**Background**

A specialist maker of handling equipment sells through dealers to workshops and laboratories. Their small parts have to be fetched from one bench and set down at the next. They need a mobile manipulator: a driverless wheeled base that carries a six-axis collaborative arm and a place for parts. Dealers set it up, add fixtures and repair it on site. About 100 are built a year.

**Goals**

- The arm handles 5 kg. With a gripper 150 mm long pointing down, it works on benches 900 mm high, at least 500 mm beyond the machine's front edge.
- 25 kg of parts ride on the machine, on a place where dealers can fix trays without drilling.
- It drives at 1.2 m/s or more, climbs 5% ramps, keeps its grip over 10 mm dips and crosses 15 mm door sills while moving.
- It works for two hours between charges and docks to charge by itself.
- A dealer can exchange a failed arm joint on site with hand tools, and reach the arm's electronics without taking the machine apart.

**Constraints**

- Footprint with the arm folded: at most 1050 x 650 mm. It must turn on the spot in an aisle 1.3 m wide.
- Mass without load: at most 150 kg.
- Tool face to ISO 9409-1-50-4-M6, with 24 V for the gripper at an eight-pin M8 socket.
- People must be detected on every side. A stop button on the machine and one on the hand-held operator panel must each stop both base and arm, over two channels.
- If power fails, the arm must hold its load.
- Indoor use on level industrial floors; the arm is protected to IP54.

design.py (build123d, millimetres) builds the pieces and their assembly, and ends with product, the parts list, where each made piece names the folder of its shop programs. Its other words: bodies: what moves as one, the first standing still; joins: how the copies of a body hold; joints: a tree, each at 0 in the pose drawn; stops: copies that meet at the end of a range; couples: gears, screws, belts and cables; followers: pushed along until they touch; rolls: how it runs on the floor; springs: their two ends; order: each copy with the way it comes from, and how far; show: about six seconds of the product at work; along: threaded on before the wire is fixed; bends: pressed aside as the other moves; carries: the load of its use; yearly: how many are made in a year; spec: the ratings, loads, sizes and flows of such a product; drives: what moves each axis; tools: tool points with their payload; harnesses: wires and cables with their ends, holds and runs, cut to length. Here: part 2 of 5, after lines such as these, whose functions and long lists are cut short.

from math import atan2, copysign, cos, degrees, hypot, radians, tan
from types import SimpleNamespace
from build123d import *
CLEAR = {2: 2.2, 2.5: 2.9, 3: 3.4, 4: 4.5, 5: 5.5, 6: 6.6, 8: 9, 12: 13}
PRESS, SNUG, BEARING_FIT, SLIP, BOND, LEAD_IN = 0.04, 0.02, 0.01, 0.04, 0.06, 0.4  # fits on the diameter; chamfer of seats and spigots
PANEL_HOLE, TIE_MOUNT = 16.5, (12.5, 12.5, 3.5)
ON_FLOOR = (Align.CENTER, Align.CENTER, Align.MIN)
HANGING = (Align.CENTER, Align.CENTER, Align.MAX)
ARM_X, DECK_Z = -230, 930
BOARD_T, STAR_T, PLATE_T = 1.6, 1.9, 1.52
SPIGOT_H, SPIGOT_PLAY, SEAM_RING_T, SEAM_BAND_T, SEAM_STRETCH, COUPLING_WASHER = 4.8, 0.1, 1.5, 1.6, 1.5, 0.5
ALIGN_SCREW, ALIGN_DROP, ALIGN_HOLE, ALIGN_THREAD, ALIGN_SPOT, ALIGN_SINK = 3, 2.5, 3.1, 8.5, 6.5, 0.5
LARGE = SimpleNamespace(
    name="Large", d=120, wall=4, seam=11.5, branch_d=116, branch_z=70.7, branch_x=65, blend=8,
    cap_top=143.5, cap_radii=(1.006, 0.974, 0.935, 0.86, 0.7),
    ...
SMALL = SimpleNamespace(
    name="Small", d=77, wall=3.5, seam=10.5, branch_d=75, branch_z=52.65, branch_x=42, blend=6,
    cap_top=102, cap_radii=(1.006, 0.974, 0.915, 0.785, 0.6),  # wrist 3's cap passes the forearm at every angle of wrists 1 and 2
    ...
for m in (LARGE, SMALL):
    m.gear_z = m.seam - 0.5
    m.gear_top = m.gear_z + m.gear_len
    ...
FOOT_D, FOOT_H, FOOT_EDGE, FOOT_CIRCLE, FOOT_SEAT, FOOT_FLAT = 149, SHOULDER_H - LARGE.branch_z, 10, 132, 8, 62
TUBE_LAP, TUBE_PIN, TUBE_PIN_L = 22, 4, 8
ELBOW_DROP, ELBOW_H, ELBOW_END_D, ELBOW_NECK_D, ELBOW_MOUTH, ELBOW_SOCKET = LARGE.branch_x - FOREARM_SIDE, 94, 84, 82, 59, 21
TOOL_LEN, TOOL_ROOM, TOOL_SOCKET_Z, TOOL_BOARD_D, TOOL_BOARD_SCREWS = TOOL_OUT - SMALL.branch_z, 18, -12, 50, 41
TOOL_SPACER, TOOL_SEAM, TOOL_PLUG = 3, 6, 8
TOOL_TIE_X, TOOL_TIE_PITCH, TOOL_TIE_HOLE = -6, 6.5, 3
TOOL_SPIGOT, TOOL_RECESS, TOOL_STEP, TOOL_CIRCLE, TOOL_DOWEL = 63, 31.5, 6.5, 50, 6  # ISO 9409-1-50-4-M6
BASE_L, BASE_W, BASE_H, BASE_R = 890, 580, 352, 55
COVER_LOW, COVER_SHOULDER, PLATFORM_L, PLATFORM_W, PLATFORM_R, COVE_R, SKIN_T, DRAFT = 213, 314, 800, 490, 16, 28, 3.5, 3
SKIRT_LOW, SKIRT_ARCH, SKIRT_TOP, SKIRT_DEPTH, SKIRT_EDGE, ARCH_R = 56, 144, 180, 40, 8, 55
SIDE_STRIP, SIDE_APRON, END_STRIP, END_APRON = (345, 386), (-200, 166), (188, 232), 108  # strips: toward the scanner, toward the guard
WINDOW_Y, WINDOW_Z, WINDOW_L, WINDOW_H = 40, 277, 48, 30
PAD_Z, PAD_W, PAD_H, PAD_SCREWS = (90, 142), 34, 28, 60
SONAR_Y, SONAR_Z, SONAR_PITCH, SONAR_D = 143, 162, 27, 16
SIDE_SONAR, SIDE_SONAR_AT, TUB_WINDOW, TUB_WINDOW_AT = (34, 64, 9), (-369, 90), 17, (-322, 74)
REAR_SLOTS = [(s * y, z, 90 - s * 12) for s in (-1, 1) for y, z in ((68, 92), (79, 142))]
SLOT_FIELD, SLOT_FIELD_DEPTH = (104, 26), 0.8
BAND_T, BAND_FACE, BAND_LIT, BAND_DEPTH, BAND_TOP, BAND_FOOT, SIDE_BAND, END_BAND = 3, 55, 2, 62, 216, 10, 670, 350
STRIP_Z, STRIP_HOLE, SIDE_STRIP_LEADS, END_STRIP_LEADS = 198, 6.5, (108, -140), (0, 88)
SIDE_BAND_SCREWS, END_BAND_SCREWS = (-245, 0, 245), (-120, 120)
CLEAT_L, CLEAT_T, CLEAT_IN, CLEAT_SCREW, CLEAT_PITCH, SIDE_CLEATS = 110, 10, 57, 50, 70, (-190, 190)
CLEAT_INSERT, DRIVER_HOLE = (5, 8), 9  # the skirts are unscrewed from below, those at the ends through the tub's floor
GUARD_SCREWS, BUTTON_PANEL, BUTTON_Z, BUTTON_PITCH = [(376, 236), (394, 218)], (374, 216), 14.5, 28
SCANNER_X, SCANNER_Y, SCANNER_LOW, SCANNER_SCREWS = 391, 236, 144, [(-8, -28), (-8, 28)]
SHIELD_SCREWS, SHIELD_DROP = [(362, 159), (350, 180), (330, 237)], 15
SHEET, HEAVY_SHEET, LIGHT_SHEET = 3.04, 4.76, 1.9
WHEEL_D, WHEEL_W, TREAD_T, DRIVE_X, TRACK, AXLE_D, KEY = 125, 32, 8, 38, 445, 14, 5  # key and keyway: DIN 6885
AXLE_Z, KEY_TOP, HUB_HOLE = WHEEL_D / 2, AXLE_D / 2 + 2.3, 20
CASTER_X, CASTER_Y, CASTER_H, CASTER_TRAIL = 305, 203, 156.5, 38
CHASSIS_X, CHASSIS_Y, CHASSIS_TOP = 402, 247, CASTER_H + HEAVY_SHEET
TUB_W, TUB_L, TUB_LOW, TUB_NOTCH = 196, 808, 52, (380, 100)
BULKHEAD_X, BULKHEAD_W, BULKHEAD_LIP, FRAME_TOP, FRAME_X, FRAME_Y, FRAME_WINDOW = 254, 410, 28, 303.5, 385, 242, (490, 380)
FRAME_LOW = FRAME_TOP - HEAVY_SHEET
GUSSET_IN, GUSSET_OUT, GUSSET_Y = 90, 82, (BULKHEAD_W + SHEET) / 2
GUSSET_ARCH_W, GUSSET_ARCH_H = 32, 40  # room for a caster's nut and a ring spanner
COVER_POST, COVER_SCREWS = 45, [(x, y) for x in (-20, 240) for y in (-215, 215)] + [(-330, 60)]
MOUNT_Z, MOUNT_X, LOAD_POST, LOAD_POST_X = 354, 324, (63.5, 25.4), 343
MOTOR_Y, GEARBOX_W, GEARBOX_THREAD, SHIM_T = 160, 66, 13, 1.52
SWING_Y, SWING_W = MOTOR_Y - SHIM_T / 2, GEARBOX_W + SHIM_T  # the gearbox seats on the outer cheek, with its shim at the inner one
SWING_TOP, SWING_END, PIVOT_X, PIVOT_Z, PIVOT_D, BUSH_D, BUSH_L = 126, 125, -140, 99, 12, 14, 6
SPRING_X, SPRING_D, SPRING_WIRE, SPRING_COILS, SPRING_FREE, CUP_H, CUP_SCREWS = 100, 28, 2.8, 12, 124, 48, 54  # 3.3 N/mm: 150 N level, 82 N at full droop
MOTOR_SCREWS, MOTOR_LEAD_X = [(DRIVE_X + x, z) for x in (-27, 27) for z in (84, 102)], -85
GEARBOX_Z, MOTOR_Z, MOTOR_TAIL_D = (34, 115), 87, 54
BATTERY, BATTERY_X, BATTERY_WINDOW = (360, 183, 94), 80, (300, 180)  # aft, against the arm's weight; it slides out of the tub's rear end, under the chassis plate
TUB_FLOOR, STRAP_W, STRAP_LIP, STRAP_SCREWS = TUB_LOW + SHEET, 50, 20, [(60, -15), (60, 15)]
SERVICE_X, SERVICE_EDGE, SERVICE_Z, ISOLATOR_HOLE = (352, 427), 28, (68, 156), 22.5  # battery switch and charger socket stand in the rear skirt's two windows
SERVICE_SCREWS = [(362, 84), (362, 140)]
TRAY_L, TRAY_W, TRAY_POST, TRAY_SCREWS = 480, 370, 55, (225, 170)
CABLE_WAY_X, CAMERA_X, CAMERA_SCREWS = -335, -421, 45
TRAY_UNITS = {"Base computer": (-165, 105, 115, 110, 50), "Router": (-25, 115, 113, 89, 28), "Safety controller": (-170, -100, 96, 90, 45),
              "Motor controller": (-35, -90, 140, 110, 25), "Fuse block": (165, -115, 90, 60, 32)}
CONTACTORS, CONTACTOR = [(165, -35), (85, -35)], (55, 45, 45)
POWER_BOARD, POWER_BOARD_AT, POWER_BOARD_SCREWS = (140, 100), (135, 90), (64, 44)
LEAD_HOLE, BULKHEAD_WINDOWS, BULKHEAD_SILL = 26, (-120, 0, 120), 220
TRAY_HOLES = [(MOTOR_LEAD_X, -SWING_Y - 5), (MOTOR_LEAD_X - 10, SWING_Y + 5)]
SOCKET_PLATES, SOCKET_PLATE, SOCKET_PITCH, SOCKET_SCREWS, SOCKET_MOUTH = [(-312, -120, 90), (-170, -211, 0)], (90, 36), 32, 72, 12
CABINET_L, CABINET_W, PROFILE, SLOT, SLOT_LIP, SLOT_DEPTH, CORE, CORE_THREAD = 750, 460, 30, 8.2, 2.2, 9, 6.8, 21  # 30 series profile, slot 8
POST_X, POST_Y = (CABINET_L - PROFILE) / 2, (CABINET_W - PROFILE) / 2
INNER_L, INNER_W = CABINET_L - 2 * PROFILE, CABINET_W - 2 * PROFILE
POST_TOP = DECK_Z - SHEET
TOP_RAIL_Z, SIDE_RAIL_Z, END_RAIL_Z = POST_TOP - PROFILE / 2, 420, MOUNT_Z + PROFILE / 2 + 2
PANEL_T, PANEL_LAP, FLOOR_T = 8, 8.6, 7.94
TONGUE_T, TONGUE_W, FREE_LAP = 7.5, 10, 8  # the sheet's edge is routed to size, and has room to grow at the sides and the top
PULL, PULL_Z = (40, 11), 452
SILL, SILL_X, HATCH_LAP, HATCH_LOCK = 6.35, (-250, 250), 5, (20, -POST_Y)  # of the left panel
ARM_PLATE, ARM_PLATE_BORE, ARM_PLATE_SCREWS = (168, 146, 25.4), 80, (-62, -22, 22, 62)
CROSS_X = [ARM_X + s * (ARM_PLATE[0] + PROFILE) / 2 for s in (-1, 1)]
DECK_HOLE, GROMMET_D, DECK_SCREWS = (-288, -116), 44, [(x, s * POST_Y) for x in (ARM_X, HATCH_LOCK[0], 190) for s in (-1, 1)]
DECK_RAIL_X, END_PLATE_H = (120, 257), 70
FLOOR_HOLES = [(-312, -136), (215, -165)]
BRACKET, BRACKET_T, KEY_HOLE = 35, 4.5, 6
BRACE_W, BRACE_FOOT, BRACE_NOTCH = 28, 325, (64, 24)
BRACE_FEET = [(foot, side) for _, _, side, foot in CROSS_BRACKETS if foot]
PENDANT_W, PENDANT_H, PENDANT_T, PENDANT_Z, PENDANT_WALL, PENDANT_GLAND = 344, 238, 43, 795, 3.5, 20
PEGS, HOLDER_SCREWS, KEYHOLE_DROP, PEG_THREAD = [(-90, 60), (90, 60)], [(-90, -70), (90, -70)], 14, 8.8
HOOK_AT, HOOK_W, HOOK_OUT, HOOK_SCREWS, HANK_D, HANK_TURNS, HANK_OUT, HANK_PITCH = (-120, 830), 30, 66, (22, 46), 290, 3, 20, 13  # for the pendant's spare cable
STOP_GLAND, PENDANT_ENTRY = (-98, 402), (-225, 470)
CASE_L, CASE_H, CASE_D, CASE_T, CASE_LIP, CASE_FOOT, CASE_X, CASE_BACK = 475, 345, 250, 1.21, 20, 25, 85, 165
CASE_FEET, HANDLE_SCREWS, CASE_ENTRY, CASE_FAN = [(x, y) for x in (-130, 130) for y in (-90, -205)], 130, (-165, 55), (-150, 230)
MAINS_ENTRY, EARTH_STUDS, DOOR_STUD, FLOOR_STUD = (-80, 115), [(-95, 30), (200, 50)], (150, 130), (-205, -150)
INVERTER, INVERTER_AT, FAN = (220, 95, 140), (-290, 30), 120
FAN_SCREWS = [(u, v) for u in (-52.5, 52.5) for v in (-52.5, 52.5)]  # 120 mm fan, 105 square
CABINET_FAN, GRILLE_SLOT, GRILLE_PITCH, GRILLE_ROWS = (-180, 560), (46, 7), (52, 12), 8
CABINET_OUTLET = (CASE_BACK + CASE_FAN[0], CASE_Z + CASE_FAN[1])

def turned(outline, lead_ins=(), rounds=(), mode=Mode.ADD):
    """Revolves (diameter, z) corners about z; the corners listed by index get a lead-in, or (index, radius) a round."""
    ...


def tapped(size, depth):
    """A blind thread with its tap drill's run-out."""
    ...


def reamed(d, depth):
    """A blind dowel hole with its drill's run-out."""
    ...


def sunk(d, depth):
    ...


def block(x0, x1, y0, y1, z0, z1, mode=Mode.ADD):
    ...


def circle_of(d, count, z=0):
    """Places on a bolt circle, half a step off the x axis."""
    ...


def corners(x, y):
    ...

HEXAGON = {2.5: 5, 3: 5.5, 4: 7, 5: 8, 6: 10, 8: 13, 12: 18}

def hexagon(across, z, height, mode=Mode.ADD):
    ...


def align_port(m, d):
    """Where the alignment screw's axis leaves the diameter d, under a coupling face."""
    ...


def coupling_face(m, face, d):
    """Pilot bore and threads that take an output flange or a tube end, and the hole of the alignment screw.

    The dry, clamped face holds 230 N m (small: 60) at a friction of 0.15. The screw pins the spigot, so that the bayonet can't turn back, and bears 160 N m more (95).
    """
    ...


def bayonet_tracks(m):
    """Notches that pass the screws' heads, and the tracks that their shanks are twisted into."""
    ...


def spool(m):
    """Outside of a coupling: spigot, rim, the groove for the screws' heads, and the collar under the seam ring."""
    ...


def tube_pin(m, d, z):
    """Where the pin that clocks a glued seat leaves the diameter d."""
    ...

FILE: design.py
def make_tube_end(m):
    seat, top, bore = m.tube_seat - BOND, m.end_len + TUBE_LAP, m.spigot - 16
    flare = [(m.branch_d, m.seam + 2)] if m.branch_d > m.tube_d else []
    inside = [(m.tube_seat - 5, top), (m.tube_seat - 5, m.seam), (bore, m.seam), (bore, -SPIGOT_H)]
    with BuildPart() as end:
        turned([(seat, top), *inside, *spool(m), (m.rim_d, m.seam), (m.branch_d, m.seam), *flare, (m.tube_d, m.end_len), (seat, m.end_len)], lead_ins=(0, 5))
        extrude(bayonet_tracks(m), m.rim_t, mode=Mode.SUBTRACT)
        with Locations(align_port(m, m.spigot)):
            sunk(ALIGN_SCREW, ALIGN_THREAD)
        with Locations(tube_pin(m, m.tube_d, m.end_len + TUBE_LAP / 2)):
            sunk(TUBE_PIN - SNUG, TUBE_PIN_L)
    return end.part


def make_tube(m, length):
    seat = TUBE_LAP + 1
    with BuildPart() as tube:
        turned([(m.tube_seat, 0), (m.tube_d, 0), (m.tube_d, length), (m.tube_seat, length), (m.tube_seat, length - seat),
                (m.tube_bore, length - seat), (m.tube_bore, seat), (m.tube_seat, seat)], lead_ins=(0, 1, 2, 3))
        with Locations([tube_pin(m, m.tube_d, z) for z in (TUBE_LAP / 2, length - TUBE_LAP / 2)]):
            sunk(TUBE_PIN, TUBE_PIN_L)
    return tube.part


ELBOW_NECK = Pos(0, 0, -ELBOW_DROP) * Rot(0, 90, 0)
ELBOW_PIN = ELBOW_NECK * tube_pin(SMALL, ELBOW_NECK_D, ELBOW_MOUTH - ELBOW_SOCKET + TUBE_LAP / 2)


def elbow_skin(stock=6):
    """With its neck blended in, and stock on the two faces that are machined."""
    with BuildPart() as skin:
        turned([(0, stock), (LARGE.branch_d, stock), (LARGE.branch_d, -12), (LARGE.branch_d - 14, -55), (ELBOW_END_D, -ELBOW_H), (0, -ELBOW_H - 1)], rounds=((2, 60), (3, 200), (4, 24)))
        with Locations(ELBOW_NECK):
            Cylinder(ELBOW_NECK_D / 2, ELBOW_MOUTH + stock, align=ON_FLOOR)
        fillet([e for e in skin.edges() if e.geom_type not in (GeomType.LINE, GeomType.CIRCLE)], LARGE.blend)
    return skin.part


def elbow_room(out):
    with BuildPart() as room:
        turned([(0, out), (LARGE.spigot - 3, out), (LARGE.spigot - 3, -15), (LARGE.branch_d - 12, -22), (LARGE.branch_d - 22, -55),
                (ELBOW_END_D - 7, 4 - ELBOW_H), (0, 4 - ELBOW_H)], rounds=((3, 4), (5, 20)))
        with Locations(ELBOW_NECK * Pos(0, 0, ELBOW_MOUTH - ELBOW_SOCKET - 14)):
            Cylinder(ELBOW_NECK_D / 2, 40, align=ON_FLOOR, mode=Mode.SUBTRACT)
        with Locations(ELBOW_NECK):
            Cylinder(SMALL.tube_d / 2 - 2, ELBOW_MOUTH + out, align=ON_FLOOR)
    return room.part


def make_elbow():
    with BuildPart() as elbow:
        add(elbow_skin())
        split(bisect_by=Plane.XY, keep=Keep.BOTTOM)
        split(bisect_by=Plane(ELBOW_NECK * Pos(0, 0, ELBOW_MOUTH)), keep=Keep.BOTTOM)
        add(elbow_room(5), mode=Mode.SUBTRACT)
        coupling_face(LARGE, Pos(0, 0, 0), LARGE.branch_d)
        with Locations(ELBOW_NECK * Pos(0, 0, ELBOW_MOUTH)):
            sunk(SMALL.tube_d + BOND, ELBOW_SOCKET)
        with Locations(ELBOW_PIN):
            Cylinder((TUBE_PIN - SNUG) / 2, 2 * TUBE_PIN_L, mode=Mode.SUBTRACT)
    return elbow.part


TOOL_SOCKET = Pos(SMALL.branch_d / 2 - 1, 0, TOOL_SOCKET_Z) * Rot(0, 90, 0)
TOOL_FACE = Rot(0, 0, -90)  # brings the alignment screw beside the socket


def make_tool_flange():
    m, step = SMALL, TOOL_STEP - TOOL_LEN
    with BuildPart() as flange:
        seam = [(m.branch_d, -TOOL_SEAM), (m.branch_d - 0.8, -TOOL_SEAM), (m.branch_d - 0.8, -TOOL_SEAM - 0.5), (m.branch_d, -TOOL_SEAM - 0.5)]
        turned([(m.spigot, 0), (m.branch_d, 0), *seam, (m.branch_d, step), (TOOL_SPIGOT, step), (TOOL_SPIGOT, -TOOL_LEN), (TOOL_RECESS, -TOOL_LEN),
                (TOOL_RECESS, step), (TOOL_PLUG, step), (TOOL_PLUG, -TOOL_ROOM), (m.spigot, -TOOL_ROOM)], lead_ins=(1, 6, 8, 9))
        coupling_face(m, TOOL_FACE, m.branch_d)
        with Locations([p * Rot(180, 0, 0) for p in circle_of(TOOL_CIRCLE, 4, -TOOL_LEN)]):
            tapped(6, 8)
        with Locations(Pos(TOOL_CIRCLE / 2, 0, -TOOL_LEN) * Rot(180, 0, 0)):
            reamed(TOOL_DOWEL, 6.2)
        with Locations([(0, s * TOOL_BOARD_SCREWS / 2, -TOOL_ROOM) for s in (-1, 1)]):
            tapped(2.5, 6.2)
        with Locations(TOOL_SOCKET):
            sunk(8, 12)
            Cylinder(5.25, 2, align=ON_FLOOR, mode=Mode.SUBTRACT)
    return flange.part


def make_tool_plug():
    d = TOOL_PLUG + 2 * PRESS
    with BuildPart() as plug:
        turned([(0, -4.5), (d, -4.5), (d, 0), (13, 0), (13, 1), (6, 1), (6, -3), (0, -3)], lead_ins=(1, 4))
    return plug.part


def make_tool_board():
    with BuildPart() as board:
        with BuildSketch():
            Circle(TOOL_BOARD_D / 2)
            with GridLocations(0, TOOL_BOARD_SCREWS, 1, 2):
                Circle(1.35, mode=Mode.SUBTRACT)
            with Locations((TOOL_TIE_X, 0)), GridLocations(0, TOOL_TIE_PITCH, 1, 2):  # for the tie that keeps wrist 3's twist off the plug
                Circle(TOOL_TIE_HOLE / 2, mode=Mode.SUBTRACT)
        extrude(amount=BOARD_T)
    return board.part


def make_tool_socket():
    with BuildPart() as socket:
        turned([(0, -8), (8, -8), (8, 0), (10, 0), (10, 2), (8, 2), (8, 8), (6.4, 8), (6.4, 3), (0, 3)])
        with Locations([Pos(0, 0, 3), *circle_of(4, 7, 3)]):
            Cylinder(0.3, 4, align=ON_FLOOR)
    return socket.part


# Base: covers

def folded(plane, outside, t):
    """Section of a sheet bent square along the corners of its outer face, which run anticlockwise round the inside; inner radius t."""
    points = [Vector(p) for p in outside]
    ways = [(b - a).normalized() for a, b in zip(points, points[1:])]
    lefts = [Vector(-w.Y, w.X) for w in ways]
    inside = [p + t * shift for p, shift in zip(points, [lefts[0], *(a + b for a, b in zip(lefts, lefts[1:])), lefts[-1]])]
    with BuildSketch(plane) as section:
        with BuildLine():
            Polyline(points + inside[::-1], close=True)
        make_face()
        for k in range(1, len(points) - 1):
            left_turn = ways[k - 1].cross(ways[k]).Z > 0
            fillet(section.vertices().sort_by_distance(points[k])[0], 2 * t if left_turn else t)
            fillet(section.vertices().sort_by_distance(inside[k])[0], t if left_turn else 2 * t)
    return section.sketch


def cover_body(inset, low):
    """The top cover as a solid, so far inside its outer face: drafted wall, shoulder, cove and platform."""
    grow = 2 * ((COVER_LOW - low) * tan(radians(DRAFT)) - inset)
    shoulder, top = COVER_SHOULDER - inset, BASE_H - inset
    with BuildPart() as body:
        with BuildSketch(Plane.XY.offset(low)):
            RectangleRounded(BASE_L + grow, BASE_W + grow, BASE_R + grow / 2)
        extrude(amount=shoulder - low, taper=DRAFT)
        fillet(body.edges().group_by(Axis.Z)[-1], 9 - inset)
        with BuildSketch(Plane.XY.offset(shoulder)):
            RectangleRounded(PLATFORM_L + 8 - 2 * inset, PLATFORM_W + 8 - 2 * inset, PLATFORM_R + 4 - inset)
        extrude(amount=top - shoulder, taper=6)
        fillet(body.edges().group_by(Axis.Z)[-1], 7 - inset)
        ledge = body.faces().filter_by(Plane.XY).sort_by(Axis.Z)[1]
        fillet(ledge.inner_wires()[0].edges(), COVE_R + inset)
    return body.part


def cover_openings():
    with BuildSketch(Plane.XY.offset(BASE_H)) as openings:
        with Locations(corners(LOAD_POST_X, POST_Y)):
            RectangleRounded(LOAD_POST[0] + 3, LOAD_POST[1] + 3, 3.5)
        with Locations([Pos(x, y) * Rot(0, 0, a) for x, y, a in SOCKET_PLATES]):
            RectangleRounded(SOCKET_PLATE[0] + 2, SOCKET_PLATE[1] + 2, 5)
    return openings.sketch


def camera_windows():
    with BuildSketch(Plane.YZ.offset(-BASE_L / 2)) as windows:
        with Locations([(s * WINDOW_Y, WINDOW_Z) for s in (-1, 1)]):
            SlotOverall(WINDOW_L, WINDOW_H)
    return windows.sketch


def make_top_cover():
    with BuildPart() as cover:
        add(cover_body(0, COVER_LOW))
        add(cover_body(SKIN_T, COVER_LOW - 5), mode=Mode.SUBTRACT)
        extrude(cover_openings(), -8, mode=Mode.SUBTRACT)
        extrude(camera_windows(), 12, mode=Mode.SUBTRACT)
        with Locations([(x, y, BASE_H) for x, y in COVER_SCREWS]):
            sunk(CLEAR[5], 8)
    return cover.part


# A skirt's x runs along it as seen from outside, y is up, and its outer face is z = 0.
SKIRTS = {"left": ((-SIDE_STRIP[0], SIDE_STRIP[1]), SIDE_APRON), "right": ((-SIDE_STRIP[0], SIDE_STRIP[1]), (-SIDE_APRON[1], -SIDE_APRON[0])),
          "front": ((-END_STRIP[1], END_STRIP[0]), (-END_APRON, END_APRON)), "rear": ((-END_STRIP[1], END_STRIP[0]), (-END_APRON, END_APRON))}


def skirt_body(side, inset, depth):
    (s0, s1), (a0, a1) = SKIRTS[side]
    i = inset - (depth - SKIRT_DEPTH) * tan(radians(DRAFT))
    with BuildPart() as body:
        with BuildSketch(Plane.XY.offset(-depth)) as outline:
            Polygon((s0 + i, SKIRT_TOP - i), (s0 + i, SKIRT_ARCH + i), (a0 + i, SKIRT_ARCH + i), (a0 + i, SKIRT_LOW + i), (a1 - i, SKIRT_LOW + i),
                    (a1 - i, SKIRT_ARCH + i), (s1 - i, SKIRT_ARCH + i), (s1 - i, SKIRT_TOP - i), align=None)
            fillet(outline.vertices().group_by(Axis.Y)[0], 16 - i)
            fillet(outline.vertices().group_by(Axis.X)[0] + outline.vertices().group_by(Axis.X)[-1], 11 - i)
            fillet([outline.vertices().sort_by_distance((x, SKIRT_ARCH + i, 0))[0] for x in (a0 + i, a1 - i)], ARCH_R + i)
        extrude(amount=depth - inset)
        draft([f for f in body.faces() if f.bounding_box().size.Z > 1], Plane.XY.offset(-depth), DRAFT)
        fillet(body.edges().group_by(Axis.Z)[-1], SKIRT_EDGE - inset)
    return body.part


def skirt_openings(side):
    with BuildSketch() as openings:
        with Locations([(0, z) for z in PAD_Z]):
            RectangleRounded(PAD_W + 0.6, PAD_H + 0.6, 3.8)
        if side == "rear":
            with Locations([Pos(u, z) * Rot(0, 0, a) for u, z, a in REAR_SLOTS]):
                SlotOverall(40, 13)
        else:
            with Locations([(s * SONAR_Y + k * SONAR_PITCH / 2, SONAR_Z) for s in (-1, 1) for k in (-1, 1)]):
                Circle(SONAR_D / 2 + 0.05)
    return openings.sketch


def slot_fields():
    with BuildSketch() as fields:
        for low, high in (REAR_SLOTS[:2], REAR_SLOTS[2:]):
            with Locations(Pos((low[0] + high[0]) / 2, (low[1] + high[1]) / 2) * Rot(0, 0, low[2])):
                SlotOverall(*SLOT_FIELD)
    return fields.sketch


def make_skirt(side):
    with BuildPart() as skirt:
        add(skirt_body(side, 0, SKIRT_DEPTH))
        add(skirt_body(side, SKIN_T, SKIRT_DEPTH + 5), mode=Mode.SUBTRACT)
        if side in ("front", "rear"):
            extrude(skirt_openings(side), -6, mode=Mode.SUBTRACT)
        if side == "front":
            with Locations([(s * PAD_SCREWS / 2, z, 0) for s in (-1, 1) for z in PAD_Z]):
                sunk(CLEAR[4], 6)
        if side == "rear":
            extrude(slot_fields(), -SLOT_FIELD_DEPTH, mode=Mode.SUBTRACT)
    return skirt.part


def make_skirt_cleat():
    with BuildPart() as cleat:
        block(-CLEAT_L / 2, CLEAT_L / 2, SKIN_T, CLEAT_IN, 0, CLEAT_T)
        with Locations([(s * CLEAT_PITCH / 2, CLEAT_SCREW, 0) for s in (-1, 1)]):
            Hole(CLEAT_INSERT[0] / 2)
    return cleat.part


# Inward from the skirt's face, and up: foot, the wall that carries the LED strip, the lit wall before it, and the ledge that lies over the skirt.
LEDGE_LOW, LEDGE_TOP = SKIRT_TOP + 0.6, SKIRT_TOP + 0.6 + BAND_T
BAND_SECTION = [(BAND_DEPTH, CHASSIS_TOP), (BAND_DEPTH + BAND_T + BAND_FOOT, CHASSIS_TOP), (BAND_DEPTH + BAND_T + BAND_FOOT, CHASSIS_TOP + BAND_T),
                (BAND_DEPTH + BAND_T, CHASSIS_TOP + BAND_T), (BAND_DEPTH + BAND_T, BAND_TOP), (BAND_DEPTH, BAND_TOP), (BAND_DEPTH, LEDGE_TOP),
                (BAND_FACE + BAND_LIT, LEDGE_TOP), (BAND_FACE + BAND_LIT, BAND_TOP), (BAND_FACE, BAND_TOP), (BAND_FACE, LEDGE_TOP),
                (6, LEDGE_TOP), (6, LEDGE_LOW), (BAND_DEPTH, LEDGE_LOW)]
BAND_SCREW = BAND_DEPTH + BAND_T + BAND_FOOT / 2


def make_light_band(length, screws, leads):
    with BuildPart() as band:
        with BuildSketch(Plane.YZ):
            Polygon(BAND_SECTION, align=None)
        extrude(amount=length / 2, both=True)
        with Locations([(u, BAND_SCREW, CHASSIS_TOP + BAND_T) for u in screws]):
            sunk(CLEAR[4], BAND_T)
        with Locations([Pos(u, BAND_DEPTH + BAND_T, STRIP_Z) * Rot(-90, 0, 0) for u in leads]):
            sunk(STRIP_HOLE, BAND_T)
    return band.part


def make_led_strip(length):
    """Stuck on by its back, it shines outward; its leads leave through the wall behind it."""
    with BuildPart() as strip:
        block(-length / 2, length / 2, BAND_DEPTH - 2.5, BAND_DEPTH, STRIP_Z - 6, STRIP_Z + 6)
    return strip.part


def make_corner_guard():
    """For the rear left corner and, turned half round, the front right."""
    x1, y1, top = BASE_L / 2 - 2, BASE_W / 2 - 2, LEDGE_TOP
    with BuildPart() as guard:
        with BuildSketch(Plane.XY.offset(SKIRT_ARCH)) as outline:
            Polygon((SIDE_BAND / 2 + 2, y1), (SIDE_BAND / 2 + 2, 226), (384, END_BAND / 2 + 2), (x1, END_BAND / 2 + 2), (x1, y1), align=None)
            fillet(outline.vertices().sort_by_distance((x1, y1, 0))[0], BASE_R - 2)
        extrude(amount=top - SKIRT_ARCH)
        block(0, SIDE_STRIP[1] + 1, 0, y1, 0, top - BAND_T, Mode.SUBTRACT)
        block(0, x1, 0, END_STRIP[1] + 1, 0, top - BAND_T, Mode.SUBTRACT)
        with Locations((BASE_L / 2 - BASE_R, BASE_W / 2 - BASE_R, top - BAND_T)):
            sunk(2 * BASE_R - 12, top)
        with Locations([(x, y, CHASSIS_TOP) for x, y in GUARD_SCREWS]):
            Cylinder(7, top - CHASSIS_TOP, align=ON_FLOOR)
            Hole(CLEAR[4] / 2 + 0.15)
        mirror(about=Plane.XZ, mode=Mode.REPLACE)
    return guard.part


BUTTON_PLACE = Pos(-BUTTON_PANEL[0], BUTTON_PANEL[1], LEDGE_TOP) * Rot(0, 0, 135)


def make_button_panel():
    with BuildPart() as panel:
        extrude(folded(Plane.XZ, [(0, 30), (0, 0), (23, 0)], CASE_T), 29, both=True)
        with Locations([BUTTON_PLACE.inverse() * Pos(-x, y, LEDGE_TOP + CASE_T) for x, y in GUARD_SCREWS]):
            sunk(CLEAR[4], CASE_T)
        with Locations([Pos(CASE_T, s * BUTTON_PITCH / 2, BUTTON_Z) * Rot(0, 90, 0) for s in (-1, 1)]):
            sunk(PANEL_HOLE, CASE_T)
    return panel.part


def make_panel_button():
    with BuildPart() as button:
        turned([(0, -22), (16, -22), (16, 0), (20, 0), (19, 2), (14.5, 2), (14.5, 1), (13.5, 1), (13.5, 2.5), (0, 2.5)])
    return button.part


def make_panel_nut(size):
    with BuildPart() as nut:
        hexagon(size + 3, 0, 4)
        Hole(size / 2)
    return nut.part


# Base: chassis

SIDES = {"left": Pos(0, -BASE_W / 2, 0), "right": Rot(0, 0, 180) * Pos(0, -BASE_W / 2, 0),
         "front": Rot(0, 0, -90) * Pos(0, -BASE_L / 2, 0), "rear": Rot(0, 0, 90) * Pos(0, -BASE_L / 2, 0)}
SCANNERS = [Rot(0, 0, a) * Pos(SCANNER_X, SCANNER_Y, 0) * Rot(0, 0, 45) for a in (180, 0)]
CLEATS = {side: [place * Pos(u, 0, CHASSIS_TOP) for u in (SIDE_CLEATS if side in ("left", "right") else (0,))] for side, place in SIDES.items()}
CLEAT_SCREWS = {side: [p * Pos(s * CLEAT_PITCH / 2, CLEAT_SCREW, 0) for p in cleats for s in (-1, 1)] for side, cleats in CLEATS.items()}
BAND_SCREWS = {side: [place * Pos(u, BAND_SCREW, CHASSIS_TOP) for u in (SIDE_BAND_SCREWS if side in ("left", "right") else END_BAND_SCREWS)] for side, place in SIDES.items()}
PIVOT_SCREWS = [(PIVOT_X, s * SWING_Y + k * 18) for s in (-1, 1) for k in (-1, 1)]


def make_chassis_plate():
    threads = {4: [tuple(p.position)[:2] for places in BAND_SCREWS.values() for p in places] + [(s * x, -s * y) for x, y in GUARD_SCREWS for s in (-1, 1)],
               5: corners(*TRAY_SCREWS) + [(s * x, s * y) for x, y in SHIELD_SCREWS for s in (-1, 1)]
               + [(SPRING_X + k * CUP_SCREWS / 2, s * SWING_Y) for s in (-1, 1) for k in (-1, 1)]}
    with BuildPart() as plate:
        with BuildSketch(Plane.XY.offset(CASTER_H)):
            RectangleRounded(2 * CHASSIS_X, 2 * CHASSIS_Y, 10)
            with Locations(SCANNERS):
                Circle(54, mode=Mode.SUBTRACT)
            with Locations((BATTERY_X, 0)):
                RectangleRounded(*BATTERY_WINDOW, 15, mode=Mode.SUBTRACT)
            with Locations((-150, 0)):
                RectangleRounded(110, 150, 15, mode=Mode.SUBTRACT)
            with Locations([(s * CABLE_WAY_X, 0) for s in (-1, 1)]):
                RectangleRounded(56, 160, 15, mode=Mode.SUBTRACT)
            with Locations(corners(CASTER_X, CASTER_Y)):
                Circle(CLEAR[12] / 2, mode=Mode.SUBTRACT)
            for x, d in ((SPRING_X, SPRING_D + 6), (MOTOR_LEAD_X, LEAD_HOLE)):
                with Locations([(x, s * SWING_Y) for s in (-1, 1)]):
                    Circle(d / 2, mode=Mode.SUBTRACT)
            with Locations(PIVOT_SCREWS):
                Circle(CLEAR[8] / 2, mode=Mode.SUBTRACT)
            with Locations([tuple(p.position)[:2] for places in CLEAT_SCREWS.values() for p in places]):
                Circle(CLEAR[4] / 2, mode=Mode.SUBTRACT)
            for size, spots in threads.items():
                with Locations(spots):
                    Circle(size / 2, mode=Mode.SUBTRACT)
        extrude(amount=HEAVY_SHEET)
    return plate.part


def tub_wall(s, x, z):
    return Pos(x, s * TUB_W / 2, z) * Rot(-s * 90, 0, 0)


SIDE_SONARS = [tub_wall(s, *SIDE_SONAR_AT) for s in (-1, 1)]
SERVICE_SEATS = [tub_wall(-1, x, z) * Pos(0, 0, SHEET) for x, z in SERVICE_SCREWS]
ISOLATOR, CHARGER_SOCKET = (Plane.YZ.offset(SERVICE_X[1]).location * Pos(0, z, 0) for z in PAD_Z)
STRAPS = [Pos(BATTERY_X, 0, TUB_FLOOR) * Rot(0, 0, a) * Pos(BATTERY[0] / 2, 0, 0) for a in (180, 0)]

def make_tub():
    """Its ends back the front and rear skirts against a kick."""
    with BuildPart() as tub:
        extrude(folded(Plane.YZ, [(-TUB_W / 2, CASTER_H), (-TUB_W / 2, TUB_LOW), (TUB_W / 2, TUB_LOW), (TUB_W / 2, CASTER_H)], SHEET), TUB_L / 2, both=True)
        for s in (-1, 1):
            block(s * TUB_NOTCH[0], s * TUB_L, -TUB_W, TUB_W, TUB_NOTCH[1], CASTER_H, Mode.SUBTRACT)
            with Locations(tub_wall(s, *TUB_WINDOW_AT)):
                Box(TUB_WINDOW, TUB_WINDOW, SHEET, align=HANGING, mode=Mode.SUBTRACT)
        with Locations(SIDE_SONARS):
            sunk(PANEL_HOLE, SHEET)
        with Locations([tub_wall(-1, x, z) for x, z in SERVICE_SCREWS] + [strap * Pos(x, y, 0) for strap in STRAPS for x, y in STRAP_SCREWS]):
            sunk(4, SHEET)
        with Locations([p * Pos(0, 0, TUB_FLOOR - CHASSIS_TOP) for p in CLEAT_SCREWS["front"] + CLEAT_SCREWS["rear"]]):
            sunk(DRIVER_HOLE, SHEET)
    return tub.part


def make_service_panel():
    """Its leg is screwed to the tub's left wall from the wheel arch; it is laid aside on its leads to let the battery out."""
    (heel, face), (low, high), side = SERVICE_X, SERVICE_Z, -TUB_W / 2 - SHEET
    with BuildPart() as panel:
        extrude(folded(Plane.XY.offset(low), [(heel, side), (face, side), (face, SERVICE_EDGE)], SHEET), high - low)
        with Locations(ISOLATOR):
            sunk(ISOLATOR_HOLE, SHEET)
        with Locations(CHARGER_SOCKET):
            sunk(PANEL_HOLE, SHEET)
        with Locations(SERVICE_SEATS):
            sunk(CLEAR[4], SHEET)
    return panel.part


def make_gusset():
    """Closes a bulkhead's end, keeps it upright, reaches under a load post, and backs the chassis plate on both sides of a caster's stem."""
    with BuildPart() as gusset:
        with BuildSketch():
            with Locations((-GUSSET_IN, CHASSIS_TOP)):
                Rectangle(GUSSET_IN + GUSSET_OUT, FRAME_LOW - CHASSIS_TOP, align=Align.MIN)
            with Locations((CASTER_X - BULKHEAD_X, CHASSIS_TOP)):
                SlotOverall(2 * GUSSET_ARCH_H, GUSSET_ARCH_W, rotation=90, mode=Mode.SUBTRACT)
        extrude(amount=SHEET / 2, both=True)
    return gusset.part


def make_bulkhead():
    with BuildPart() as bulkhead:
        extrude(folded(Plane.XZ, [(BULKHEAD_LIP, FRAME_LOW), (0, FRAME_LOW), (0, CHASSIS_TOP), (BULKHEAD_LIP, CHASSIS_TOP)], SHEET), BULKHEAD_W / 2, both=True)
        with BuildSketch(Plane.YZ):
            with Locations([(y, BULKHEAD_SILL + 30) for y in BULKHEAD_WINDOWS]):
                RectangleRounded(100, 60, 15)
        extrude(amount=SHEET, mode=Mode.SUBTRACT)
    return bulkhead.part


def make_edge_trim():
    with BuildPart() as trim:
        block(-1.2, SHEET + 1.2, -35, 35, -6, 1.5)
        block(0, SHEET, -35, 35, -6, 0, Mode.SUBTRACT)
    return trim.part


SOCKET_PLACES = [Pos(x, y, 0) * Rot(0, 0, a) for x, y, a in SOCKET_PLATES]


def make_top_frame():
    with BuildPart() as frame:
        with BuildSketch(Plane.XY.offset(FRAME_LOW)):
            RectangleRounded(2 * FRAME_X, 2 * FRAME_Y, 12)
            with Locations([p * Pos(-26, 0) for p in SCANNERS]):
                RectangleRounded(60, 78, 10)
            with Locations((CAMERA_X + 20, 0)):
                RectangleRounded(58, CAMERA_SCREWS + 24, 8)
            RectangleRounded(*FRAME_WINDOW, 8, mode=Mode.SUBTRACT)
            with Locations((328, 0)):
                RectangleRounded(64, 300, 20, mode=Mode.SUBTRACT)
            with Locations([p * Pos(x, y) for p in SCANNERS for x, y in SCANNER_SCREWS]):
                Circle(CLEAR[5] / 2, mode=Mode.SUBTRACT)
            with Locations([(CAMERA_X, s * CAMERA_SCREWS / 2) for s in (-1, 1)]):
                Circle(CLEAR[5] / 2, mode=Mode.SUBTRACT)
            with Locations([Pos(x, y) for x, y in COVER_SCREWS] + [p * Pos(s * SOCKET_SCREWS / 2, 0) for p in SOCKET_PLACES for s in (-1, 1)]):
                Circle(2.5, mode=Mode.SUBTRACT)
        extrude(amount=HEAVY_SHEET)
    return frame.part


def make_load_post():
    with BuildPart() as post:
        Box(*LOAD_POST, MOUNT_Z - FRAME_TOP, align=ON_FLOOR)
        with Locations((MOUNT_X - LOAD_POST_X, 0, MOUNT_Z - FRAME_TOP)):
            tapped(8, 18)
    return post.part


def make_scanner_shield():
    with BuildPart() as shield:
        with BuildSketch():
            with Locations((SCANNER_X, SCANNER_Y)):
                Circle(46)
            with Locations((366, 185)):
                RectangleRounded(52, 70, 10)
            with Locations(Pos(*SHIELD_SCREWS[2]) * Pos(12, 0)):
                SlotCenterToCenter(24, 16)
            with Locations(SHIELD_SCREWS):
                Circle(CLEAR[5] / 2, mode=Mode.SUBTRACT)
        extrude(amount=-SHEET)
    return shield.part


def make_battery_strap():
    """Stands against an end of the battery, at x = 0, and holds it down by its lip."""
    top, toe = BATTERY[2] + SHEET, STRAP_SCREWS[0][0] + 10
    with BuildPart() as strap:
        extrude(folded(Plane.XZ, [(toe, SHEET), (SHEET, SHEET), (SHEET, top), (-STRAP_LIP, top)], SHEET), STRAP_W / 2, both=True)
        with Locations([(x, y, SHEET) for x, y in STRAP_SCREWS]):
            sunk(CLEAR[4], SHEET)
    return strap.part


def unit_screws(x, y, length):
    return [(x + s * (length / 2 - 10), y) for s in (-1, 1)]


def make_tray():
    with BuildPart() as tray:
        with BuildSketch():
            RectangleRounded(TRAY_L, TRAY_W, 8)
            with Locations(corners(*TRAY_SCREWS)):
                Circle(CLEAR[5] / 2, mode=Mode.SUBTRACT)
            with Locations([p for x, y, length, *_ in [*TRAY_UNITS.values(), *(c + CONTACTOR for c in CONTACTORS)] for p in unit_screws(x, y, length)]):
                Circle(CLEAR[4] / 2, mode=Mode.SUBTRACT)
            with Locations([(POWER_BOARD_AT[0] + x, POWER_BOARD_AT[1] + y) for x, y in corners(*POWER_BOARD_SCREWS)]):
                Circle(1.5, mode=Mode.SUBTRACT)
            with Locations(TRAY_HOLES):
                Circle(LEAD_HOLE / 2, mode=Mode.SUBTRACT)
        extrude(amount=SHEET)
    return tray.part


def make_power_board():
    with BuildPart() as board:
        with BuildSketch():
            RectangleRounded(*POWER_BOARD, 3)
            with Locations(corners(*POWER_BOARD_SCREWS)):
                Circle(1.6, mode=Mode.SUBTRACT)
        extrude(amount=BOARD_T)
    return board.part


def make_socket_plate():
    with BuildPart() as plate:
        with BuildSketch():
            RectangleRounded(*SOCKET_PLATE, 4)
            with GridLocations(SOCKET_PITCH, 0, 2, 1):
                Circle(PANEL_HOLE / 2, mode=Mode.SUBTRACT)
            with GridLocations(SOCKET_SCREWS, 0, 2, 1):
                Circle(CLEAR[5] / 2, mode=Mode.SUBTRACT)
        extrude(amount=SHEET)
    return plate.part


def make_panel_socket(nose, bore):
    """An M12 socket takes its plug's thread in the bore; an M17 socket carries its thread on the nose."""
    floor = SOCKET_MOUTH - 9.5
    with BuildPart() as socket:
        turned([(0, -11), (16, -11), (16, 0), (21, 0), (21, 2.5), (nose, 2.5), (nose, SOCKET_MOUTH), (bore, SOCKET_MOUTH), (bore, floor),
                (bore - 3.8, floor), (bore - 3.8, SOCKET_MOUTH), (0, SOCKET_MOUTH)], lead_ins=(4, 6))
    return socket.part


# Base: drive

def make_swing_arm():
    """A channel about y = 0, with its pivot at the front."""
    half = SWING_W / 2 + HEAVY_SHEET
    with BuildPart() as arm:
        extrude(folded(Plane.YZ, [(half, 30), (half, SWING_TOP), (-half, SWING_TOP), (-half, 30)], HEAVY_SHEET), 200, both=True)
        with BuildSketch(Plane.XZ) as cheek:
            nose, web = PIVOT_X - 16, PIVOT_X + 26
            Polygon((nose, PIVOT_Z - 16), (DRIVE_X - 42, 74), (DRIVE_X + 42, 74), (SWING_END, PIVOT_Z), (SWING_END, SWING_TOP + 5), (web, SWING_TOP + 5),
                    (web, PIVOT_Z + 15), (nose, PIVOT_Z + 15), align=None)
            fillet([v for v in cheek.vertices() if v.Y < PIVOT_Z + 1 or v.X < nose + 1], 10)
            with Locations(MOTOR_SCREWS):
                Circle(CLEAR[6] / 2, mode=Mode.SUBTRACT)
            with Locations((PIVOT_X, PIVOT_Z)):
                Circle(BUSH_D / 2, mode=Mode.SUBTRACT)
        extrude(amount=half + 1, both=True, mode=Mode.INTERSECT)
        with BuildSketch(Plane.XY.offset(SWING_TOP)):
            with Locations((SPRING_X, 0)):
                SlotOverall(17, 7)
            with Locations((MOTOR_LEAD_X, 0)):
                Circle(LEAD_HOLE / 2)
        extrude(amount=-HEAVY_SHEET, mode=Mode.SUBTRACT)
    return arm.part


PIVOT_BLOCK = (25.4, SWING_W - 3, 69.85)


def make_pivot_block():
    with BuildPart() as pivot:
        Box(*PIVOT_BLOCK, align=HANGING)
        with Locations([(0, s * 18, 0) for s in (-1, 1)]):
            tapped(8, 18)
        with Locations(Pos(0, 0, PIVOT_Z - CASTER_H) * Rot(90, 0, 0)):
            Hole(PIVOT_D / 2)
    return pivot.part


PIN_GROOVE = SWING_W + 2 * BUSH_L + 0.6


def make_pivot_pin():
    d = PIVOT_D - 0.05
    with BuildPart() as pin:  # groove: DIN 6799 size 9
        turned([(0, -3), (18, -3), (18, 0), (d, 0), (d, PIN_GROOVE), (9, PIN_GROOVE), (9, PIN_GROOVE + 1.15), (d, PIN_GROOVE + 1.15), (d, PIN_GROOVE + 4), (0, PIN_GROOVE + 4)], lead_ins=(1, 8))
    return pin.part


def make_pivot_bush():
    with BuildPart() as bush:
        turned([(PIVOT_D, -1), (20, -1), (20, 0), (BUSH_D + PRESS, 0), (BUSH_D + PRESS, BUSH_L), (PIVOT_D, BUSH_L)], lead_ins=(4,))
    return bush.part


def make_e_clip():
    with BuildPart() as clip:
        Cylinder(9.3, 1.1, align=ON_FLOOR)
        Hole(4.5)
        block(0, 10, -3.8, 3.8, 0, 1.1, Mode.SUBTRACT)
    return clip.part


def make_spring_cup():
    bore = SPRING_D + 3
    with BuildPart() as cup:
        turned([(bore, 0), (CUP_SCREWS + 12, 0), (CUP_SCREWS + 12, 5), (bore + 7, 5), (bore + 7, CUP_H), (6, CUP_H), (6, CUP_H - 5), (bore, CUP_H - 5)], lead_ins=(0, 2, 4))
        with GridLocations(CUP_SCREWS, 0, 2, 1):
            Hole(CLEAR[5] / 2)
    return cup.part


def make_gearmotor():
    """Right-angle gearbox with motor, brake and encoder ahead of it; its shaft takes either side."""
    half = GEARBOX_W / 2
    with BuildPart() as motor:
        with BuildSketch(Plane.XZ):
            with Locations((DRIVE_X, sum(GEARBOX_Z) / 2)):
                RectangleRounded(76, GEARBOX_Z[1] - GEARBOX_Z[0], 10)
        extrude(amount=half, both=True)
        with Locations(Pos(DRIVE_X - 38, 0, MOTOR_Z) * Rot(0, 90, 0)):
            Cylinder(31.5, 76, align=HANGING)
            Cylinder(MOTOR_TAIL_D / 2, 108, align=HANGING)
        with Locations(Pos(DRIVE_X, 0, AXLE_Z) * Rot(90, 0, 0)):
            Hole(10.03)
            Cylinder(20.05, 20.1, mode=Mode.SUBTRACT)
        with Locations([Pos(x, s * half, z) * Rot(-s * 90, 0, 0) for x, z in MOTOR_SCREWS for s in (-1, 1)]):
            sunk(6, GEARBOX_THREAD)
    return motor.part


def make_motor_shim():
    """The bends and the powder leave a gap of 0.9 to 2 beside the gearbox; the fitter picks the gauge that fills it, so the screws don't draw the cheeks in."""
    with BuildPart() as shim:
        with BuildSketch():
            (x0, z0), (x1, z1) = MOTOR_SCREWS[0], MOTOR_SCREWS[-1]
            with Locations((DRIVE_X, (z0 + z1) / 2)):
                RectangleRounded(x1 - x0 + 16, z1 - z0 + 16, 5)
            with Locations(MOTOR_SCREWS):
                Circle(CLEAR[6] / 2, mode=Mode.SUBTRACT)
        extrude(amount=SHIM_T / 2, both=True)
    return shim.part


HUB_IN = TRACK / 2 - MOTOR_Y - WHEEL_W / 2
HUB_LEN = WHEEL_W - 8


def make_drive_shaft():
    end = HUB_IN + HUB_LEN - 0.5
    with BuildPart() as shaft:
        turned([(0, -30), (20, -30), (20, -10), (40, -10), (40, 10), (20, 10), (20, HUB_IN), (AXLE_D - SNUG, HUB_IN), (AXLE_D - SNUG, end), (6, end), (6, end - 14), (0, end - 14)], lead_ins=(8,))
        block(AXLE_D / 2 - 3, AXLE_D / 2 + 2, -KEY / 2 + 0.01, KEY / 2 - 0.01, HUB_IN + 2, end - 2)
    return shaft.part


def make_wheel_hub():
    rim = WHEEL_D - 2 * TREAD_T
    with BuildPart() as hub:
        turned([(AXLE_D, 0), (rim, 0), (rim, WHEEL_W), (rim - 14, WHEEL_W), (rim - 22, HUB_LEN), (AXLE_D, HUB_LEN)], lead_ins=(0,))
        block(0, KEY_TOP, -KEY / 2, KEY / 2, 0, HUB_LEN, Mode.SUBTRACT)
        with Locations(circle_of(58, 6)):
            Hole(HUB_HOLE / 2)
    return hub.part


def make_tread(bore, width):
    with BuildPart() as tread:
        turned([(bore, -width / 2), (WHEEL_D, -width / 2), (WHEEL_D, width / 2), (bore, width / 2)], rounds=((1, 6), (2, 6)))
    return tread.part


def make_caster_stem():
    with BuildPart() as stem:
        turned([(0, 136), (30, 136), (30, 142), (20, 142), (20, 150.05), (44, 150.05), (44, CASTER_H), (12, CASTER_H), (12, CASTER_H + 20), (0, CASTER_H + 20)])
    return stem.part


def make_caster_fork():
    with BuildPart() as fork:
        with BuildSketch(Plane.XZ) as leg:
            Polygon((-18, 134), (-18, 104), (CASTER_TRAIL - 2, AXLE_Z - 18), (CASTER_TRAIL + 20, AXLE_Z + 2), (18, 108), (18, 134), align=None)
            fillet([v for v in leg.vertices() if v.Y < 120], 12)
        extrude(amount=22, both=True)
        block(-30, 70, -18.5, 18.5, 0, 129, Mode.SUBTRACT)
        turned([(0, 129), (46, 129), (46, 150), (20.1, 150), (20.1, 142.05), (30.1, 142.05), (30.1, 135.95), (0, 135.95)])
        with Locations(Pos(CASTER_TRAIL, 0, AXLE_Z) * Rot(90, 0, 0)):
            Cylinder(6, 44)
        for s in (-1, 1):  # head and nut of the axle bolt
            with BuildSketch(Plane(Pos(CASTER_TRAIL, s * 22, AXLE_Z) * Rot(-s * 90, 0, 0))):
                RegularPolygon(HEXAGON[8] / 2, 6, major_radius=False)
            extrude(amount=5)
    return fork.part


def make_caster_wheel():
    """With a thread guard on each side."""
    with BuildPart() as wheel:
        turned([(12.08, -18.4), (26, -18.4), (30, -17), (82, -15), (84, -12), (96, -12), (104, -15),
                (104, 15), (96, 12), (84, 12), (82, 15), (30, 17), (26, 18.4), (12.08, 18.4)])
    return wheel.part


# Base: bought units

def make_scanner():
    """Hangs upside down and looks along x."""
    with BuildPart() as scanner:
        turned([(0, SCANNER_LOW), (88, SCANNER_LOW), (90, 168), (86, 170), (68, 208), (0, 208)], rounds=((1, 4),))
        with BuildSketch(Plane.XY.offset(208)):
            Circle(44)
        extrude(amount=FRAME_LOW - 208)
        block(-56, 0, -44, 44, BAND_TOP + 3, FRAME_LOW)
        with Locations([(x, y, FRAME_LOW) for x, y in SCANNER_SCREWS]):
            sunk(5, 10)
    return scanner.part


def make_camera():
    with BuildPart() as camera:
        with BuildSketch(Plane.YZ.offset(-11)):
            with Locations((0, FRAME_LOW - 21)):
                RectangleRounded(150, 42, 8)
        extrude(amount=25)
        with Locations([Pos(-11, s * WINDOW_Y, WINDOW_Z) * Rot(0, -90, 0) for s in (-1, 1)]):
            Cylinder(11, 3, align=ON_FLOOR)
        with Locations([(0, s * CAMERA_SCREWS / 2, FRAME_LOW) for s in (-1, 1)]):
            sunk(5, 10)
    return camera.part


def make_sonar():
    with BuildPart() as sonar:
        block(-23, 23, -9, 9, -SKIN_T - 12, -SKIN_T - 0.2)
        with Locations([(s * SONAR_PITCH / 2, 0, 0.5) for s in (-1, 1)]):
            Cylinder(SONAR_D / 2, 8, align=HANGING)
            sunk(SONAR_D - 4, 1.5)
    return sonar.part


def make_side_sonar():
    with BuildPart() as sonar:
        Box(*SIDE_SONAR, align=ON_FLOOR)
        chamfer(sonar.edges().group_by(Axis.Z)[-1], 2)
        Cylinder(8, 9, align=HANGING)
        with Locations([(0, s * SONAR_PITCH / 2, SIDE_SONAR[2] + 1.5) for s in (-1, 1)]):
            Cylinder(SONAR_D / 2, 1.5, align=HANGING)
            sunk(SONAR_D - 4, 2)
    return sonar.part


def make_isolator():
    """Its body lies behind the wall; neck and knob pass through it."""
    with BuildPart() as switch:
        block(-21, 21, -21, 21, -SHEET - 32, -SHEET)
        turned([(0, -SHEET), (22, -SHEET), (22, 7), (19, 7), (19, 10), (0, 10)], lead_ins=(2,))
        block(-3, 3, -9, 9, 10, 22)
    return switch.part


def make_skirt_insert():
    """Shows through a rectangular window and is screwed behind it."""
    with BuildPart() as insert:
        with BuildSketch(Plane.XY.offset(-SKIN_T)):
            RectangleRounded(PAD_W, PAD_H, 3.5)
        extrude(amount=SKIN_T + 1)
        block(-PAD_SCREWS / 2 - 7, PAD_SCREWS / 2 + 7, -PAD_H / 2, PAD_H / 2, -SKIN_T - 10, -SKIN_T)
        with Locations([(s * PAD_SCREWS / 2, 0, -SKIN_T) for s in (-1, 1)]):
            sunk(4, 8)
    return insert.part


def make_battery():
    with BuildPart() as battery:
        with BuildSketch():
            RectangleRounded(*BATTERY[:2], 8)
        extrude(amount=BATTERY[2])
        chamfer(battery.edges().group_by(Axis.Z)[-1], 4)
    return battery.part


def make_unit(length, width, height, fins=0):
    """A bought case with cooling grooves down its long sides."""
    with BuildPart() as unit:
        with BuildSketch():
            RectangleRounded(length, width, 5)
        extrude(amount=height)
        chamfer(unit.edges().group_by(Axis.Z)[-1], 1.5)
        if fins:
            with Locations((0, 0, height / 2)), GridLocations((length - 20) / fins, width, fins, 2):
                Box(3, 5, height - 10, mode=Mode.SUBTRACT)
        with Locations([Pos(x, y, 0) * Rot(180, 0, 0) for x, y in unit_screws(0, 0, length)]):
            sunk(4, 9)
    return unit.part


# Cabinet

def quarter_turns(points, k):
    for _ in range(k):
        points = [(-v, u) for u, v in points]
    return points


def profile_section(closed=False):
    """Outline and hollows of the slotted profile; closed: its first slot has a skin."""
    half, lip = PROFILE / 2, PROFILE / 2 - SLOT_LIP
    chamber = [(lip, -8.25), (10.5, -8.25), (6, -3.75), (6, 3.75), (10.5, 8.25), (lip, 8.25)]
    outline, hollows = [], [chamber] if closed else []
    for k in range(4):
        slot = [(half, -SLOT / 2), (lip, -SLOT / 2), *chamber, (lip, SLOT / 2), (half, SLOT / 2)]
        outline += quarter_turns([(half, 1.5 - half), *([] if closed and k == 0 else slot), (half, half - 1.5), (half - 0.4, half - 0.4)], k)
        hollows.append(quarter_turns([(10, 10), (13.3, 10), (13.3, 13.3), (10, 13.3)], k))
    return outline, hollows


def double_section():
    """The 30 x 60 profile: a second square lies along y, and one hollow takes the place of the two slots between them."""
    outline, hollows = profile_section()
    side = len(outline) // 4
    half = outline[2 * side:] + outline[:side - 2]
    waist = [(-12.8, 10.5), (-8.25, 10.5), (-3.75, 6), (3.75, 6), (8.25, 10.5), (12.8, 10.5)]

    def opposite(points):
        return [(-u, PROFILE - v) for u, v in points]

    return half[1:] + opposite(half[1:]), [*hollows[2:], *map(opposite, hollows[2:]), waist + opposite(waist)]


def make_profile(length, closed=False, threaded=True, holes=(), double=False):
    """Lies along z about its middle; holes: (place along it, angle round it, diameter, depth)."""
    outline, hollows = double_section() if double else profile_section(closed)
    with BuildPart() as profile:
        with BuildSketch():
            Polygon(outline, align=None)
            with Locations([(0, k * PROFILE) for k in range(1 + double)]):
                Circle(CORE / 2, mode=Mode.SUBTRACT)
            for hollow in hollows:
                Polygon(hollow, align=None, mode=Mode.SUBTRACT)
        extrude(amount=length / 2, both=True)
        if threaded:
            with Locations([Rot(a, 0, 0) * Pos(0, 0, length / 2) for a in (0, 180)]):
                sunk(8, CORE_THREAD)
        for along, angle, d, depth in holes:
            with Locations(Rot(0, 0, angle) * Pos(PROFILE / 2, 0, along) * Rot(0, 90, 0)):
                sunk(d, depth)
    return profile.part


POST_LEN, POST_MIDDLE = POST_TOP - MOUNT_Z, (POST_TOP + MOUNT_Z) / 2
PROFILES = {  # the key holes of posts and top rails lead to their neighbours' end screws
    "Cabinet post": dict(length=POST_LEN, threaded=False, holes=[(z - POST_MIDDLE, a, KEY_HOLE, PROFILE) for z, a in ((SIDE_RAIL_Z, 0), (END_RAIL_Z, 90), (TOP_RAIL_Z, 0), (TOP_RAIL_Z, 90))]),
    "Bottom rail": dict(length=INNER_L),
    "Top rail": dict(length=INNER_L, closed=True, holes=[(x, 0, CLEAR[6], SLOT_LIP) for x in DECK_RAIL_X] + [(HATCH_LOCK[0], 90, CLEAR[6], PROFILE)]
                     + [(x, 0, KEY_HOLE, PROFILE) for x in CROSS_X]),
    "End rail": dict(length=INNER_W),
    "Cross member": dict(length=INNER_W, double=True, holes=[(y, 0, d, depth) for y in ARM_PLATE_SCREWS for d, depth in ((11, SLOT_DEPTH), (CLEAR[6], PROFILE))]),
    "Deck rail": dict(length=CABINET_W)}

STRIP_LEG = [(0, SLOT / 2), (-SLOT_LIP, SLOT / 2), (-SLOT_LIP - 0.3, SLOT / 2 + 0.35), (-8.9, 3.7), (-8.9, 2.8), (-1, SLOT / 2 - 1)]
STRIP_SECTION = STRIP_LEG + [(u, -v) for u, v in reversed(STRIP_LEG)]


def make_slot_strip(length):
    with BuildPart() as strip:
        with BuildSketch():
            Polygon(STRIP_SECTION, align=None)
        extrude(amount=length / 2, both=True)
    return strip.part


def make_slot_nut():
    """Its face that bears under the slot's lips is z = 0; the slot runs along x."""
    with BuildPart() as nut:
        with BuildSketch(Plane.YZ):
            Polygon((-7.8, 0), (-7.8, -2), (-5, -4.5), (5, -4.5), (7.8, -2), (7.8, 0), align=None)
        extrude(amount=9, both=True)
        Hole(3)
    return nut.part


BRACKET_HOLE = POST_X - PROFILE / 2 - MOUNT_X


def make_corner_bracket(foot_screw):
    with BuildPart() as bracket:
        with BuildSketch(Plane.XZ):
            Polygon((0, 0), (BRACKET, 0), (BRACKET, BRACKET_T), (BRACKET_T, BRACKET), (0, BRACKET), align=None)
        extrude(amount=14, both=True)
        block(BRACKET_T, BRACKET, -11, 11, BRACKET_T, BRACKET, Mode.SUBTRACT)
        with Locations((BRACKET_HOLE, 0, BRACKET_T)):
            sunk(CLEAR[foot_screw], BRACKET_T)
        with Locations(Pos(BRACKET_T, 0, BRACKET_HOLE) * Rot(0, 90, 0)):
            sunk(CLEAR[6], BRACKET_T)
    return bracket.part


def brace_span(foot):
    """Along x and z, from the screw of the rear cross member's bracket to the brace's foot."""
    return foot - CROSS_X[1] - copysign(PROFILE / 2 + BRACKET_HOLE, foot), SIDE_RAIL_Z - TOP_RAIL_Z


def make_brace(foot):
    length = round(hypot(*brace_span(foot)), 2)
    with BuildPart() as brace:
        with BuildSketch():
            with Locations((length / 2, 0)):
                SlotCenterToCenter(length, BRACE_W)
            with Locations((0, 0), (length, 0)):
                Circle(CLEAR[6] / 2, mode=Mode.SUBTRACT)
        extrude(amount=HEAVY_SHEET / 2, both=True)
    return brace.part


def make_front_brace():
    return make_brace(-BRACE_FOOT)


def make_rear_brace():
    return make_brace(BRACE_FOOT)


def rebate(outline):
    """Thins a panel's rim to the tongue, from the inside."""
    box = outline.bounding_box()
    with BuildSketch(Plane.XY.offset(-PANEL_T / 2)) as rim:
        with Locations(box.center()):
            Rectangle(box.size.X, box.size.Y)
            Rectangle(box.size.X - 2 * TONGUE_W, box.size.Y - 2 * TONGUE_W, mode=Mode.SUBTRACT)
    extrude(rim.sketch, PANEL_T - TONGUE_T, mode=Mode.SUBTRACT)


def make_panel(span, rail_z, holes=(), grille=None):
    """x along the wall as seen from outside, y the height above the floor."""
    low, high = rail_z + PROFILE / 2 - PANEL_LAP, TOP_RAIL_Z - PROFILE / 2 + FREE_LAP
    with BuildPart() as panel:
        with BuildSketch() as outline:
            with Locations((0, (low + high) / 2)):
                Rectangle(span + 2 * FREE_LAP, high - low)
            with Locations([(s * (span / 2 + FREE_LAP), low) for s in (-1, 1)]):
                Rectangle(2 * FREE_LAP + 1, 6, mode=Mode.SUBTRACT)
            for u, z, d in holes:
                with Locations((u, z)):
                    Circle(d / 2, mode=Mode.SUBTRACT)
            if grille:
                with Locations(grille):
                    with GridLocations(*GRILLE_PITCH, 2, GRILLE_ROWS):
                        SlotOverall(*GRILLE_SLOT, mode=Mode.SUBTRACT)
                    with Locations(FAN_SCREWS):
                        Circle(CLEAR[4] / 2, mode=Mode.SUBTRACT)
        extrude(amount=PANEL_T / 2, both=True)
        rebate(outline.sketch)
    return panel.part


def make_left_panel():
    """The way to the control box: with the long deck screw out, it is raised 3 mm and its foot swings clear of the rail."""
    low, high = SIDE_RAIL_Z + PROFILE / 2 - SLOT_DEPTH + SILL, TOP_RAIL_Z - PROFILE / 2 + HATCH_LAP
    with BuildPart() as panel:
        with BuildSketch() as outline:
            with Locations((0, (low + high) / 2)):
                Rectangle(INNER_L - 1.6, high - low)
            with Locations((HATCH_LOCK[0], high)):
                Rectangle(CLEAR[6], HATCH_LAP, mode=Mode.SUBTRACT)
        extrude(amount=PANEL_T / 2, both=True)
        rebate(outline.sketch)
    return panel.part


def make_panel_pull():
    """Cut from the panel's own sheet; it widens toward the hand, and stays behind the frame's face."""
    half, out = PULL[0] / 2, PULL[1]
    with BuildPart() as pull:
        with BuildSketch() as outline:
            Polygon((6 - half, 0), (-half, -out), (half, -out), (half - 6, 0), align=None)
            fillet(outline.vertices().group_by(Axis.Y)[0], 1.5)
        extrude(amount=PANEL_T)
    return pull.part


def make_panel_sill():
    with BuildPart() as sill:
        Box(SILL, SILL, 40)
    return sill.part


def make_right_panel():
    return make_panel(INNER_L, SIDE_RAIL_Z, [(-PENDANT_ENTRY[0], PENDANT_ENTRY[1], PANEL_HOLE), *((-HOOK_AT[0], HOOK_AT[1] + v, CLEAR[6]) for v in HOOK_SCREWS)],
                      grille=(-CABINET_FAN[0], CABINET_FAN[1]))


def make_rear_panel():
    return make_panel(INNER_W, END_RAIL_Z, grille=CABINET_OUTLET)


def make_front_panel():
    return make_panel(INNER_W, END_RAIL_Z, [(-STOP_GLAND[0], STOP_GLAND[1], 12.5)] + [(u, PENDANT_Z + v, CLEAR[6]) for u, v in PEGS + HOLDER_SCREWS])


INVERTER_PLACE = Pos(*INVERTER_AT, 0) * Rot(0, 0, 90)


def make_floor():
    with BuildPart() as floor:
        with BuildSketch():
            Rectangle(INNER_L - 0.4, INNER_W + 2 * PANEL_LAP)
            Rectangle(INNER_L + PROFILE - PANEL_T - 2, INNER_W - 1)
            with Locations([(foot, s * INNER_W / 2) for foot, s in BRACE_FEET]):
                RectangleRounded(BRACE_NOTCH[0], 2 * BRACE_NOTCH[1], 2, mode=Mode.SUBTRACT)
            with Locations(FLOOR_HOLES):
                Circle(GROMMET_D / 2, mode=Mode.SUBTRACT)
            with Locations([(CASE_X + x, CASE_BACK + y) for x, y in CASE_FEET]):
                Circle(3, mode=Mode.SUBTRACT)
            with Locations(FLOOR_STUD):
                Circle(CLEAR[4] / 2, mode=Mode.SUBTRACT)
            with Locations([INVERTER_PLACE * Pos(s * (INVERTER[0] / 2 + 9), 0) for s in (-1, 1)]):
                Circle(3, mode=Mode.SUBTRACT)
        extrude(amount=-FLOOR_T)
    return floor.part


def make_deck():
    with BuildPart() as deck:
        with BuildSketch():
            RectangleRounded(CABINET_L, CABINET_W, 2)
            with Locations(DECK_HOLE):
                Circle(GROMMET_D / 2, mode=Mode.SUBTRACT)
            with Locations(DECK_SCREWS):
                Circle(CLEAR[6] / 2, mode=Mode.SUBTRACT)
            with Locations([Pos(ARM_X, 0) * p for p in circle_of(FOOT_CIRCLE, 4)] + [Pos(ARM_X + s * FOOT_CIRCLE / 2, 0) for s in (-1, 1)]):
                Circle(CLEAR[8] / 2, mode=Mode.SUBTRACT)
        extrude(amount=-SHEET)
    return deck.part
